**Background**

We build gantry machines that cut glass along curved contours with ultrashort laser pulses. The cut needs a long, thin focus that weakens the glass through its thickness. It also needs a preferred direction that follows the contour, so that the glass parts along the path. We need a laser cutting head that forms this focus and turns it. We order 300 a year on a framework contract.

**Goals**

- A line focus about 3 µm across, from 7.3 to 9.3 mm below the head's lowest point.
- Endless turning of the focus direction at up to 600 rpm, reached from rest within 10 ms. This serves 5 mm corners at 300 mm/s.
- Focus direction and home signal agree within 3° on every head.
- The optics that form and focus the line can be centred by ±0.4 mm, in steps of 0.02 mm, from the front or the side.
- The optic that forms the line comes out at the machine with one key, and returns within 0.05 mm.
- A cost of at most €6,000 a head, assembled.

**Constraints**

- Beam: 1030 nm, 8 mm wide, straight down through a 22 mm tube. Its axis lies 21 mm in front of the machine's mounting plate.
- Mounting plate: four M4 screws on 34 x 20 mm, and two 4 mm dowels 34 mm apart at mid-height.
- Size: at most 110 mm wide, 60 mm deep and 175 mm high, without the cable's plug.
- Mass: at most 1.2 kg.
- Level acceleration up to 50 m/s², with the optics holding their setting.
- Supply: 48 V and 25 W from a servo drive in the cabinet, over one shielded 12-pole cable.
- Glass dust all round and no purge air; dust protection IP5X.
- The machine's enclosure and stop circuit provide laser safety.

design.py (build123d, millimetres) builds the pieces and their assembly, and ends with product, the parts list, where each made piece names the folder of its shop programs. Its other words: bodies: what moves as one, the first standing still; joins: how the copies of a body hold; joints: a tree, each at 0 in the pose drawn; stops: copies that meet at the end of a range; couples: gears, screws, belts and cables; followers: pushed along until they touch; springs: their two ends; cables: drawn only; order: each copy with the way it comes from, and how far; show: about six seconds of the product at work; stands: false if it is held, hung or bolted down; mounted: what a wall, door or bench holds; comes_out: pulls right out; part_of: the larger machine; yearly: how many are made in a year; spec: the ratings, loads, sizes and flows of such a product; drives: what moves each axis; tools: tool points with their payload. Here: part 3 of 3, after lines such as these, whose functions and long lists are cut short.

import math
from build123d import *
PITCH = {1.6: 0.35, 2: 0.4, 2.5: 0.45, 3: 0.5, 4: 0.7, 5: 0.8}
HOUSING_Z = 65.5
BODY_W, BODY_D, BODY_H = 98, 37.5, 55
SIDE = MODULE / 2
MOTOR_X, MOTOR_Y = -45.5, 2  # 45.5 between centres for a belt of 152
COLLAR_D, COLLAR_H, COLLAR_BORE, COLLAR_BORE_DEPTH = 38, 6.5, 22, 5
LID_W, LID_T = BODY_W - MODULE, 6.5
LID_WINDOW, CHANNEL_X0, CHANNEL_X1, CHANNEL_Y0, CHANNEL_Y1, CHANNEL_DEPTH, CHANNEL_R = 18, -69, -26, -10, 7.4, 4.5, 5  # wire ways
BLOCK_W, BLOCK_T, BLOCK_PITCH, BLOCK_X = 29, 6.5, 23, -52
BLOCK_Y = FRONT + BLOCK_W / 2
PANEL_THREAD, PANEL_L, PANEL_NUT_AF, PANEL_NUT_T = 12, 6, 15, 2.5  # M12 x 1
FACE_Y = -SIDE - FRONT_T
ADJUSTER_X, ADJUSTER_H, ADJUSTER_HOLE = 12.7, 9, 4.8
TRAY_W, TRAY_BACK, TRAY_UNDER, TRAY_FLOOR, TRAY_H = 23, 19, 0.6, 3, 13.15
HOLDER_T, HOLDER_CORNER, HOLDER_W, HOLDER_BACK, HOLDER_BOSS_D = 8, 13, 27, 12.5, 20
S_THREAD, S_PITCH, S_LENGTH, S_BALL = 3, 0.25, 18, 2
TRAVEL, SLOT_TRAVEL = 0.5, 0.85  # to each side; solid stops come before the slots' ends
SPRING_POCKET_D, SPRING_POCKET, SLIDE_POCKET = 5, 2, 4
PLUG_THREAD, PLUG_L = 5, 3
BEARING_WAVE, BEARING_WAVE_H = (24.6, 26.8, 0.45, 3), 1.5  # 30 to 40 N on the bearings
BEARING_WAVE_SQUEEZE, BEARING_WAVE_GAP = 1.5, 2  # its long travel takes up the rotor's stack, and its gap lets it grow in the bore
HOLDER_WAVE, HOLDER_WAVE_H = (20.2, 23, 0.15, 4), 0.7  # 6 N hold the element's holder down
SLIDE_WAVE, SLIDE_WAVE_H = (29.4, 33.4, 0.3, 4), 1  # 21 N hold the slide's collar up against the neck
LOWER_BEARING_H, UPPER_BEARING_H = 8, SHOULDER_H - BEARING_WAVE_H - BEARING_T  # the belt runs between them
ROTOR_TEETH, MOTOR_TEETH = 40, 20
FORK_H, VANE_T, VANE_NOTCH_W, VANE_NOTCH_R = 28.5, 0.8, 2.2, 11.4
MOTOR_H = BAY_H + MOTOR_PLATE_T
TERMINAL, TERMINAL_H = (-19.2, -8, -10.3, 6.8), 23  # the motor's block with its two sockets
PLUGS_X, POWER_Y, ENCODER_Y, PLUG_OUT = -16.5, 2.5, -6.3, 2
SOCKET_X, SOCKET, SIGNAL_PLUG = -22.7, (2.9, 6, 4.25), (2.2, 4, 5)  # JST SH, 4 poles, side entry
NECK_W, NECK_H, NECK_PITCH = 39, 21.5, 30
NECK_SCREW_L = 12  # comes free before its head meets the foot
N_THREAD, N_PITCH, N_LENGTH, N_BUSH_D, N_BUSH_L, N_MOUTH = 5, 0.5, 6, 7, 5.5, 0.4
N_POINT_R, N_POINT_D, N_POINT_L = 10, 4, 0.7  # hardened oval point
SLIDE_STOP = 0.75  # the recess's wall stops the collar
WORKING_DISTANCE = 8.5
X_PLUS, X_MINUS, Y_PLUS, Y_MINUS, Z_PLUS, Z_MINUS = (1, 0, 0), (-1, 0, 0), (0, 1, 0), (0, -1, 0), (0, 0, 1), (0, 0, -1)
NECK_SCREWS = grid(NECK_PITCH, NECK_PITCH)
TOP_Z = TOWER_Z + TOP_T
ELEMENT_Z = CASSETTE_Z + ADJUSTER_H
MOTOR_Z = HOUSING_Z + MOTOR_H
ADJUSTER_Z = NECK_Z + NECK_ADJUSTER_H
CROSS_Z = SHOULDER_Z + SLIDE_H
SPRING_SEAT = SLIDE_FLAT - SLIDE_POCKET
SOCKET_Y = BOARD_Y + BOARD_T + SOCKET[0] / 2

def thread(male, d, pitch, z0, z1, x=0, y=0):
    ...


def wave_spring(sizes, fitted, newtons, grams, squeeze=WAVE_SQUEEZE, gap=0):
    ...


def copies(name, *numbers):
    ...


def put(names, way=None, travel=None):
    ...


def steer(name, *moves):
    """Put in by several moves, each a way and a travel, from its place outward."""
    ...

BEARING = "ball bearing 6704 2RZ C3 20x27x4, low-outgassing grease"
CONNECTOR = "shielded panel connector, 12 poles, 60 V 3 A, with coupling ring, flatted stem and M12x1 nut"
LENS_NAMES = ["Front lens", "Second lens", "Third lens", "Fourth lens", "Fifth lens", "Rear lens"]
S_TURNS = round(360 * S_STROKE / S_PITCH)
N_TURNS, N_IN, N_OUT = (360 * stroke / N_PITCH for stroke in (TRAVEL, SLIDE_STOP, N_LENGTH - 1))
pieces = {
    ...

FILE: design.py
    "Bearing outer ring": {"bought": BEARING, "material": "steel", "finish": "steel", "grams": 3.7},
    "Wave spring": wave_spring(BEARING_WAVE, BEARING_WAVE_H, 40, 0.3, BEARING_WAVE_SQUEEZE, BEARING_WAVE_GAP),
    "Hold-down spring": wave_spring(HOLDER_WAVE, HOLDER_WAVE_H, 6, 0.1),
    "Collar spring": wave_spring(SLIDE_WAVE, SLIDE_WAVE_H, 21, 0.45),
    "Element adjuster": {"bought": "fine adjustment screw M3x0.25 x 18 with ball tip", "material": "stainless steel", "finish": "stainless steel", "grams": 0.9,
                         "threads": [thread(True, S_THREAD, S_PITCH, S_BALL, S_LENGTH)]},
    "Objective adjuster": {"bought": "fine adjustment screw M5x0.5 x 6 with hardened oval point R10", "material": "stainless steel", "finish": "stainless steel", "grams": 0.7,
                           "threads": [thread(True, N_THREAD, N_PITCH, N_POINT_L, N_LENGTH)]},
    "Connector": {"bought": CONNECTOR, "material": "zinc", "finish": "#4b4d58 plastic", "grams": 26, "threads": [thread(True, PANEL_THREAD, 1, 0, -PANEL_L)]},
    "Panel nut": {"bought": CONNECTOR, "material": "brass", "finish": "nickel", "grams": 1.7, "threads": [thread(False, PANEL_THREAD, 1, 0, -PANEL_NUT_T)]},
    "Light barrier": {"bought": "slotted light barrier EE-SX1108, 2 mm slot, 5 V 10 mA", "finish": "black plastic", "grams": 0.1},
    "Signal socket": {"bought": "keyed socket JST SH SM04B, side entry, 4 poles, 50 V 1 A", "finish": "ivory plastic", "grams": 0.1},
    "Signal plug": {"bought": "keyed plug JST SHR-04V, 4 poles, 50 V 1 A", "finish": "white plastic", "grams": 0.1},
    "Encoder plug": {"bought": "keyed plug JST SHR-06V, 6 poles, 50 V 1 A", "finish": "white plastic", "grams": 0.1},
    "Motor plug": {"bought": "keyed plug JST PHR-3, 3 poles, 100 V 2 A", "finish": "white plastic", "grams": 0.2},
    "Neck screw": {"bought": "low-head socket screw DIN 7984 M4x12 A2", "material": "stainless steel", "finish": "stainless steel", "grams": 1.8, "threads": [thread(True, 4, PITCH[4], 0, -NECK_SCREW_L)]},
    "Flange screw": {"bought": "countersunk socket screw M1.6x4 A2, head 3 as DIN 965", "material": "stainless steel", "finish": "stainless steel", "grams": 0.1, "threads": [thread(True, 1.6, PITCH[1.6], -0.7, -4)]},
    "Cassette screw": {"bought": "ISO4762 M3x8", "finish": "blackened steel"},
    **{name: {"bought": size, "finish": "stainless steel"} for name, size in {
        "Top plate screw": "ISO4762 M3x10", "Collar screw": "ISO4762 M2.5x8", "Lid screw": "ISO4762 M2.5x12", "Block screw": "ISO4762 M2.5x10",
        "Motor plate screw": "ISO4762 M2.5x8", "Motor screw": "ISO10642 M2.5x6", "Rear cover screw": "ISO10642 M2x6", "Face plate screw": "ISO10642 M2x6",
        "Cassette cover screw": "ISO10642 M2x6", "Board screw": "ISO7045 M2x5", "Tension screw": "ISO4762 M3x12", "Pulley screw": "ISO4026 M3x3", "Spring plug": "ISO4026 M5x3",
        "Top dowel": "ISO2338 3x8", "Cassette dowel": "ISO2338 3x8",
        **dict.fromkeys(["Tray pin", "Holder pin", "Neck pin", "Slide pin", "Drive pin", "Vane pin", "Cell pin"], "ISO2338 2x4")}.items()},
}

lens_stack = [name for k, lens in enumerate(LENS_NAMES) for name in (f"{lens}-1", f"Short spacer-{k + 1}" if k < 4 else "Long spacer-1")][:-1]

order = [
    put("Housing-1"),
    put(copies("Top dowel", 2), Z_PLUS, 10),
    put(copies("Cassette dowel", 2), Y_MINUS, 10),
    # The belt goes in from the rear, and lies open against the wall of its room and on the well's floor
    {"put": ["Belt-1"], "in_place": "threaded"},
    {"group": "rotor", "steps": [
        put("Rotor-1"),
        put("Cell pin-1", Y_PLUS, 6),
        put(["Bearing inner ring-1", "Bearing outer ring-1"], Z_MINUS, 46),
        put("Inner spacer-1", Z_MINUS, 42),
        put("Vane pin-1", Y_PLUS, 6),
        put("Vane ring-1", Z_MINUS, 33),
        put("Drive pin-1", Y_PLUS, 6),
        put("Rotor pulley-1", Z_MINUS, 22),
        put("Belt flange-1", Z_MINUS, 11),
        put(["Bearing inner ring-2", "Bearing outer ring-2"], Z_MINUS, 10),
        put("Ring nut-1", Z_MINUS, 6),
        put("Wave spring-1", Z_PLUS, 14)]},
    put("@rotor", Z_MINUS, 62),
    put("Bearing ring-1", Z_MINUS, 10),
    {"group": "motor", "steps": [
        put("Motor plate-1"),
        put(["Motor-1", "Motor shaft-1"], Z_PLUS, 25),
        put(copies("Motor screw", 4), Z_MINUS, 22),
        put("Motor pulley-1", Z_MINUS, 18),
        put("Pulley screw-1", X_PLUS, 12)]},
    put("@motor", Z_PLUS, 55),
    # Through the rear, the slack belt is lifted onto its flange; it is drawn up to 10 N a strand, at which it sounds 390 Hz when plucked
    put("Tension screw-1", X_MINUS, 18),
    put(copies("Motor plate screw", 4), Z_PLUS, 42),
    {"group": "board", "steps": [put("Sensor board-1"), put("Light barrier-1", Y_MINUS, 6), put("Signal socket-1", Y_PLUS, 6)]},
    put("@board", Y_PLUS, 15),
    put(copies("Board screw", 2), Y_PLUS, 12),
    # The lid is built complete with the connector's leads; one hand holds it over the bay while the other plugs in the motor
    {"group": "lid", "steps": [
        put("Connector block-1"),
        put("Connector seal-1", Z_PLUS, 4),
        put("Connector-1", Z_PLUS, 10),
        put("Panel nut-1", Z_MINUS, 8),
        {"group": "lid plate", "steps": [put("Lid-1"), put("Block seal-1", Z_PLUS, 4), put("Lid seal-1", Z_MINUS, 4)]},
        put("@lid plate", Z_MINUS, 8),
        put(copies("Block screw", 4), Z_PLUS, 14)]},
    put(["Motor plug-1", "Encoder plug-1"], Z_PLUS, 16),
    put("@lid", Z_PLUS, 25),
    put(copies("Lid screw", 4), Z_PLUS, 32),
    steer("Signal plug-1", (X_MINUS, 3.5), (Y_PLUS, 8)),
    put("Rear seal-1", Y_PLUS, 6),
    put("Rear cover-1", Y_PLUS, 6),
    put(copies("Rear cover screw", 4), Y_PLUS, 10),
    {"group": "cell", "steps": [put("Plate cell-1"), put("Phase plate-1", Z_PLUS, 5)]},
    put("@cell", Z_PLUS, 32),
    put("Lens retainer-1", Z_PLUS, 26),
    put("Top seal-1", Z_PLUS, 8),
    put("Top plate-1", Z_PLUS, 10),
    put(copies("Top plate screw", 4), Z_PLUS, 16),
    put("Inlet window-1", Z_PLUS, 8),
    put("Window seal-1", Z_PLUS, 6),
    put("Inlet collar-1", Z_PLUS, 8),
    put(copies("Collar screw", 4), Z_PLUS, 16),
    {"group": "neck", "steps": [
        put("Neck-1"),
        put(copies("Neck pin", 2), Z_MINUS, 24),
        steer("Neck bush-1", (X_MINUS, 8), (Z_MINUS, 16)),
        steer("Neck bush-2", (Y_PLUS, 8), (Z_MINUS, 16)),
        put("Cross ring-2", Z_MINUS, 20),
        {"group": "slide", "steps": [put("Centring slide-1"), put(copies("Slide pin", 2), Z_PLUS, 6), put("Contact pad-3", X_PLUS, 4), put("Contact pad-4", Y_MINUS, 4)]},
        put("@slide", Z_MINUS, 20),  # with a film of low-outgassing grease on both faces of its collar
        put("Collar spring-1", Z_MINUS, 6),
        put("Flange-1", Z_MINUS, 10),
        put(copies("Flange screw", 8), Z_MINUS, 12),
        put("Objective adjuster-1", X_PLUS, 9),
        put("Objective adjuster-2", Y_MINUS, 9),
        put("Slide spring-1", X_MINUS, 13),
        put("Slide spring-2", Y_PLUS, 13),
        put("Spring plug-2", X_MINUS, 5),
        put("Spring plug-3", Y_PLUS, 5),
        put("Neck seal-1", Z_PLUS, 9)]},
    put("@neck", Z_MINUS, 12),
    *[steer(f"Neck screw-{k}", (Z_MINUS, 5), ((math.copysign(1, x), math.copysign(1, y), 0), 8)) for k, (x, y) in enumerate(NECK_SCREWS, 1)],
    {"group": "objective", "steps": [
        put("Barrel-1"),
        put("Grip band-1", Z_MINUS, 32),
        *[put(name, Z_PLUS, 44) for name in lens_stack],
        put("Lens seal-1", Z_PLUS, 13),
        put("Lens retainer-2", Z_PLUS, 12),
        {"group": "cap", "steps": [put("End cap-1"), put("Cover glass-1", Z_PLUS, 10), put("Glass seal-1", Z_PLUS, 9)]},
        put("@cap", Z_MINUS, 9),
        put("Objective seal-1", Z_PLUS, 6)]},
    put("@objective", Z_MINUS, 12),
    {"group": "cassette", "steps": [
        put("Cassette-1"),
        put(copies("Cassette bush", 2), Y_MINUS, 18),
        put(copies("Tray pin", 2), Z_PLUS, 20),
        put("Cross ring-1", Z_PLUS, 18),
        {"group": "holder", "steps": [
            put("Element holder-1"),
            put(copies("Holder pin", 2), Z_MINUS, 6),
            *[put(f"Contact pad-{k}", (side / math.sqrt(2), -1 / math.sqrt(2), 0), 4) for k, side in ((1, -1), (2, 1))],
            put("Diffractive element-1", Z_PLUS, 6)]},
        put("@holder", Z_PLUS, 18),
        put("Hold-down spring-1", Z_PLUS, 8),
        put("Cassette cover-1", Z_PLUS, 8),
        put(copies("Cassette cover screw", 4), Z_PLUS, 12),
        put(copies("Element adjuster", 2), Y_MINUS, 28),
        put(copies("Stop collar", 2), Y_MINUS, 8),
        put("Return spring-1", Y_PLUS, 11),
        put("Spring plug-1", Y_PLUS, 5),
        put("Face plate-1", Y_MINUS, 5),
        put(copies("Face plate screw", 4), Y_MINUS, 9)]},
    put("Cassette seal-1", Y_MINUS, 6),
    put("@cassette", Y_MINUS, 45),
    put("Cassette screw-1", Y_MINUS, 20),
]


def way(*points):
    return [["housing", [x, y, HOUSING_Z + h], list(heading)] for x, y, h, heading in points]


CONTACTS_H = BODY_H + LID_T + BLOCK_T - PANEL_L
PHASE_H, ENCODER_H, HOME_H = BODY_H + CHANNEL_DEPTH - 1, BODY_H + 1.8, BODY_H + 0.3  # the leads cross the motor in three layers
PLUG_X, PLUG_H = MOTOR_X + PLUGS_X, MOTOR_H + TERMINAL_H + PLUG_OUT
BEND, LOOP_X, DROP_Y = 3.8, MOTOR_X + 10, -6
DROP_X = SOCKET_X - PLUG_OUT - BEND


def phase(k):
    """From the connector round a service loop in the lid's channel to the motor's plug."""
    r, y = 4.4 + 1.2 * k, MOTOR_Y + POWER_Y + 2 * k
    return way((BLOCK_X + 1, -r, CONTACTS_H, Z_MINUS), (BLOCK_X + 1 + BEND, -r, PHASE_H, X_PLUS), (LOOP_X, -r, PHASE_H, X_PLUS), (LOOP_X + r, 0, PHASE_H, Y_PLUS),
               (LOOP_X, r, PHASE_H, X_MINUS), (BLOCK_X + 3, r, PHASE_H, X_MINUS), (PLUG_X + BEND, y, PHASE_H, X_MINUS),
               (PLUG_X, y, PHASE_H - BEND, Z_MINUS), (PLUG_X, y, PLUG_H, Z_MINUS))


def encoder_lead():
    """Round a loop of its own, under the phases."""
    x, y, plug_y = BLOCK_X - 2, BLOCK_Y + 2.5, MOTOR_Y + ENCODER_Y
    return way((x, y, CONTACTS_H, Z_MINUS), (x, y, ENCODER_H + BEND, Z_MINUS), (x + BEND, y, ENCODER_H, X_PLUS), (LOOP_X, y, ENCODER_H, X_PLUS),
               (LOOP_X + BEND, y - BEND, ENCODER_H, Y_MINUS), (LOOP_X, y - 2 * BEND, ENCODER_H, X_MINUS), (PLUG_X + BEND, plug_y, ENCODER_H, X_MINUS),
               (PLUG_X, plug_y, ENCODER_H - BEND, Z_MINUS), (PLUG_X, plug_y, PLUG_H, Z_MINUS))


def home_lead():
    """Over the motor, down beside it and through the window to the board; the motor's plate keeps it off the belt."""
    x = BLOCK_X - 3.5
    return way((x, BLOCK_Y, CONTACTS_H, Z_MINUS), (x, BLOCK_Y, HOME_H + BEND, Z_MINUS), (x + BEND, BLOCK_Y, HOME_H, X_PLUS), (DROP_X - BEND, DROP_Y, HOME_H, X_PLUS),
               (DROP_X, DROP_Y, HOME_H - BEND, Z_MINUS), (DROP_X, DROP_Y, FORK_H + BEND, Z_MINUS), (DROP_X, DROP_Y + BEND, FORK_H, Y_PLUS),
               (DROP_X, SOCKET_Y - BEND, FORK_H, Y_PLUS), (DROP_X + BEND, SOCKET_Y, FORK_H, X_PLUS))


# The loops let the lid rise 25 while the motor is plugged in; the signal leads are ribbons of twisted pairs
cables = [
    *[{"d": 1, "finish": f"{colour} plastic", "through": phase(k)} for k, colour in ((-1, "brown"), (0, "orange"), (1, "yellow"))],
    {"d": 1.2, "finish": "black plastic", "through": encoder_lead()},
    {"d": 1.2, "finish": "grey plastic", "through": home_lead()},
]

product = {
    "name": "Glass cutting laser head with focus rotation",
    "yearly": 300,
    "pieces": pieces,
    "bodies": {
        "housing": ["Housing-1"],
        "rotor": ["Rotor-1", *copies("Bearing inner ring", 2), "Inner spacer-1", "Vane pin-1", "Vane ring-1", "Drive pin-1", "Rotor pulley-1", "Belt flange-1", "Ring nut-1",
                  "Cell pin-1", "Plate cell-1", "Phase plate-1", "Lens retainer-1"],
        "motor rotor": ["Motor shaft-1", "Motor pulley-1", "Pulley screw-1"],
        "screw S1": ["Element adjuster-1", "Stop collar-1"],
        "screw S2": ["Element adjuster-2", "Stop collar-2"],
        "element cross ring": ["Cross ring-1"],
        "element": ["Element holder-1", *copies("Holder pin", 2), *copies("Contact pad", 1, 2), "Diffractive element-1", "Hold-down spring-1"],
        "screw X": ["Objective adjuster-1"],
        "screw Y": ["Objective adjuster-2"],
        "objective cross ring": ["Cross ring-2"],
        "objective": ["Centring slide-1", *copies("Slide pin", 2), *copies("Contact pad", 3, 4), "Collar spring-1", "Barrel-1", "Objective seal-1", "Grip band-1",
                      *lens_stack, "Lens seal-1", "Lens retainer-2", "Cover glass-1", "Glass seal-1", "End cap-1"],
    },
    "joins": [
        *[[name, "Housing-1", "press"] for name in copies("Top dowel", 2)],  # m6 in H7, captive between blind holes
        *[[name, "Housing-1", "press"] for name in copies("Cassette dowel", 2)],
        *[[name, "Rotor-1", "press"] for name in copies("Bearing inner ring", 2)],  # k5, and clamped by the ring nut
        # Retaining compound; a press would close the bushes' fine threads
        *[[name, "Cassette-1", "glue"] for name in copies("Cassette bush", 2) + copies("Tray pin", 2)],
        *[[name, "Neck-1", "glue"] for name in copies("Neck bush", 2) + copies("Neck pin", 2)],
        *[[name, "Element holder-1", "glue"] for name in copies("Holder pin", 2) + copies("Contact pad", 1, 2)],
        *[[name, "Centring slide-1", "glue"] for name in copies("Slide pin", 2) + copies("Contact pad", 3, 4)],
        *[[f"Stop collar-{k}", f"Element adjuster-{k}", "glue"] for k in (1, 2)],
        *[[name, "Rotor-1", "glue"] for name in ("Drive pin-1", "Vane pin-1", "Cell pin-1")],
        ["Grip band-1", "Barrel-1", "glue"],
        # Low-outgassing adhesive round the rim
        ["Diffractive element-1", "Element holder-1", "glue"],
        ["Phase plate-1", "Plate cell-1", "glue"],
        # Thread lock that a key breaks again
        *[[name, "Rotor-1", "glue"] for name in ("Ring nut-1", "Lens retainer-1")],
        ["Pulley screw-1", "Motor pulley-1", "glue"],
        ["Bearing ring-1", "Housing-1", "glue"],
        ["Panel nut-1", "Connector-1", "glue"],
        ["Lens retainer-2", "Barrel-1", "glue"],
        ["Spring plug-1", "Cassette-1", "glue"], ["Spring plug-2", "Neck-1", "glue"], ["Spring plug-3", "Neck-1", "glue"],
        *[[name, "Sensor board-1", "solder"] for name in ("Light barrier-1", "Signal socket-1")],
        # The plugs' friction locks
        ["Signal plug-1", "Signal socket-1", "press"], ["Motor plug-1", "Motor-1", "press"], ["Encoder plug-1", "Motor-1", "press"],
    ],
    "joints": [
        {"name": "focus rotation", "type": "hinge", "on": "housing", "moves": "rotor", "at": [0, 0, HOUSING_Z + UPPER_BEARING_H], "axis": [0, 0, 1]},
        {"name": "motor", "type": "hinge", "on": "housing", "moves": "motor rotor", "at": [MOTOR_X, MOTOR_Y, MOTOR_Z], "axis": [0, 0, 1]},
        {"name": "S1", "type": "screw", "on": "housing", "moves": "screw S1", "at": [-ADJUSTER_X, -SIDE, ELEMENT_Z], "axis": [0, 1, 0], "pitch": S_PITCH, "range": [-S_TURNS, S_TURNS]},
        {"name": "S2", "type": "screw", "on": "housing", "moves": "screw S2", "at": [ADJUSTER_X, -SIDE, ELEMENT_Z], "axis": [0, 1, 0], "pitch": S_PITCH, "range": [-S_TURNS, S_TURNS]},
        {"name": "element shift 1", "type": "slide", "on": "housing", "moves": "element cross ring", "at": [0, 0, ELEMENT_Z], "axis": [1, 1, 0], "range": [-TRAVEL, TRAVEL]},
        {"name": "element shift 2", "type": "slide", "on": "element cross ring", "moves": "element", "at": [0, 0, ELEMENT_Z], "axis": [-1, 1, 0], "range": [-TRAVEL, TRAVEL]},
        # The flange stays tight: the collar spring holds the slide up against the neck, and the slide springs keep it on the adjusters
        {"name": "adjuster X", "type": "screw", "on": "housing", "moves": "screw X", "at": [NECK_W / 2, 0, ADJUSTER_Z], "axis": [-1, 0, 0], "pitch": N_PITCH, "range": [-N_OUT, N_IN], "comes_out": True},
        {"name": "adjuster Y", "type": "screw", "on": "housing", "moves": "screw Y", "at": [0, -NECK_W / 2, ADJUSTER_Z], "axis": [0, 1, 0], "pitch": N_PITCH, "range": [-N_OUT, N_IN], "comes_out": True},
        {"name": "objective X", "type": "slide", "on": "housing", "moves": "objective cross ring", "at": [0, 0, CROSS_Z], "axis": [-1, 0, 0], "range": [-SLIDE_STOP, SLIDE_STOP]},
        {"name": "objective Y", "type": "slide", "on": "objective cross ring", "moves": "objective", "at": [0, 0, CROSS_Z], "axis": [0, 1, 0], "range": [-SLIDE_STOP, SLIDE_STOP]},
    ],
    "stops": [
        *[{"joint": f"S{k}", "at": S_TURNS, "between": [f"Stop collar-{k}", f"Cassette bush-{k}"]} for k in (1, 2)],
        *[{"joint": f"S{k}", "at": -S_TURNS, "between": [f"Stop collar-{k}", "Face plate-1"]} for k in (1, 2)],
        *[{"joint": f"objective {axis}", "at": side * SLIDE_STOP, "between": ["Centring slide-1", "Neck-1"]} for axis in "XY" for side in (-1, 1)],
    ],
    "couples": [{"follows": "motor", "drive": "focus rotation", "ratio": ROTOR_TEETH / MOTOR_TEETH, "between": ["Motor pulley-1", "Rotor pulley-1"], "belt": "Belt-1"}],
    "followers": [
        {"joint": "element shift 1", "between": ["Contact pad-1", "Element adjuster-1"], "toward": -1},
        {"joint": "element shift 2", "between": ["Contact pad-2", "Element adjuster-2"], "toward": -1},
        {"joint": "objective X", "between": ["Contact pad-3", "Objective adjuster-1"], "toward": -1},
        {"joint": "objective Y", "between": ["Contact pad-4", "Objective adjuster-2"], "toward": -1},
    ],
    "springs": [
        {"copy": "Return spring-1", "from": ["housing", [0, TRAY_BACK - PLUG_L, ELEMENT_Z]], "to": ["element", [0, HOLDER_BACK - SPRING_POCKET, ELEMENT_Z]]},
        {"copy": "Slide spring-1", "from": ["housing", [PLUG_L - NECK_W / 2, 0, ADJUSTER_Z]], "to": ["objective", [-SPRING_SEAT, 0, ADJUSTER_Z]]},
        {"copy": "Slide spring-2", "from": ["housing", [0, NECK_W / 2 - PLUG_L, ADJUSTER_Z]], "to": ["objective", [0, SPRING_SEAT, ADJUSTER_Z]]},
    ],
    "drives": [{"joint": "focus rotation", "by": ["Motor-1", "Motor shaft-1"], "rated": 0.05, "peak": 0.15, "speed": 3600, "brake": False}],
    "tools": [{"on": "End cap-1", "at": [0, 0, -WORKING_DISTANCE], "payload_kg": 0}],  # a point of the line focus; the host machine gives the reach
    # The servo drive stands in the machine's cabinet; its stop circuit takes the torque off over two channels and shuts the laser.
    # 48 V rail: drive -> connector poles 1 to 3 -> three wires of 0.14 mm2 -> motor plug; 0.5 A rated, 1.5 A peak.
    # 5 V rail: drive -> poles 4 and 5 -> encoder plug, 100 mA, and signal plug -> board J1, 12 mA for the light barrier and 40 mA for its line driver.
    # Encoder: clock and data as two RS-422 pairs, encoder plug -> poles 6 to 9 -> the drive's BiSS input; its absolute angle commutates the motor.
    # Home: light barrier -> Schmitt buffer -> RS-422 driver -> TVS array -> J1 -> poles 10 and 11 -> the drive's home input. The pairs end in 120 ohms at their receivers.
    # Pole 12 is spare; the shield lies on the connector's shell. There is no brake and no fan.
    "cables": cables,
    "order": order,
    "show": [
        {"move": {"S1": S_TURNS, "S2": -S_TURNS}, "seconds": 0.8},
        {"move": {"S1": 0, "S2": 0}, "seconds": 0.6},
        {"move": {"adjuster X": N_TURNS, "adjuster Y": -N_TURNS}, "seconds": 0.8},
        {"move": {"adjuster X": 0, "adjuster Y": 0}, "seconds": 0.6},
        *[{"move": {"focus rotation": 90 * corner}, "seconds": 0.4} for corner in (1, 2, 3, 4)],
        {"move": {"focus rotation": 1080}, "seconds": 1.6, "steady": True},
    ],
    "stands": False,
    "mounted": ["Housing-1"],
    "part_of": "glass cutting machine",
    # The mass of 1 kg is an estimate; the loads are that mass at 50 m/s2, and the objective's share of it.
    "spec": {"grams": 1000, "size": [BODY_W, SIDE - FACE_Y, TOP_Z + COLLAR_H], "volts": 48, "watts": 25,
             "loads": [{"on": "Housing-1", "newtons": 50, "way": [1, 0, 0]}, {"on": "Barrel-1", "newtons": 9, "way": [0, 1, 0]}, {"joint": "focus rotation", "newton_metres": 0.15}]},
}
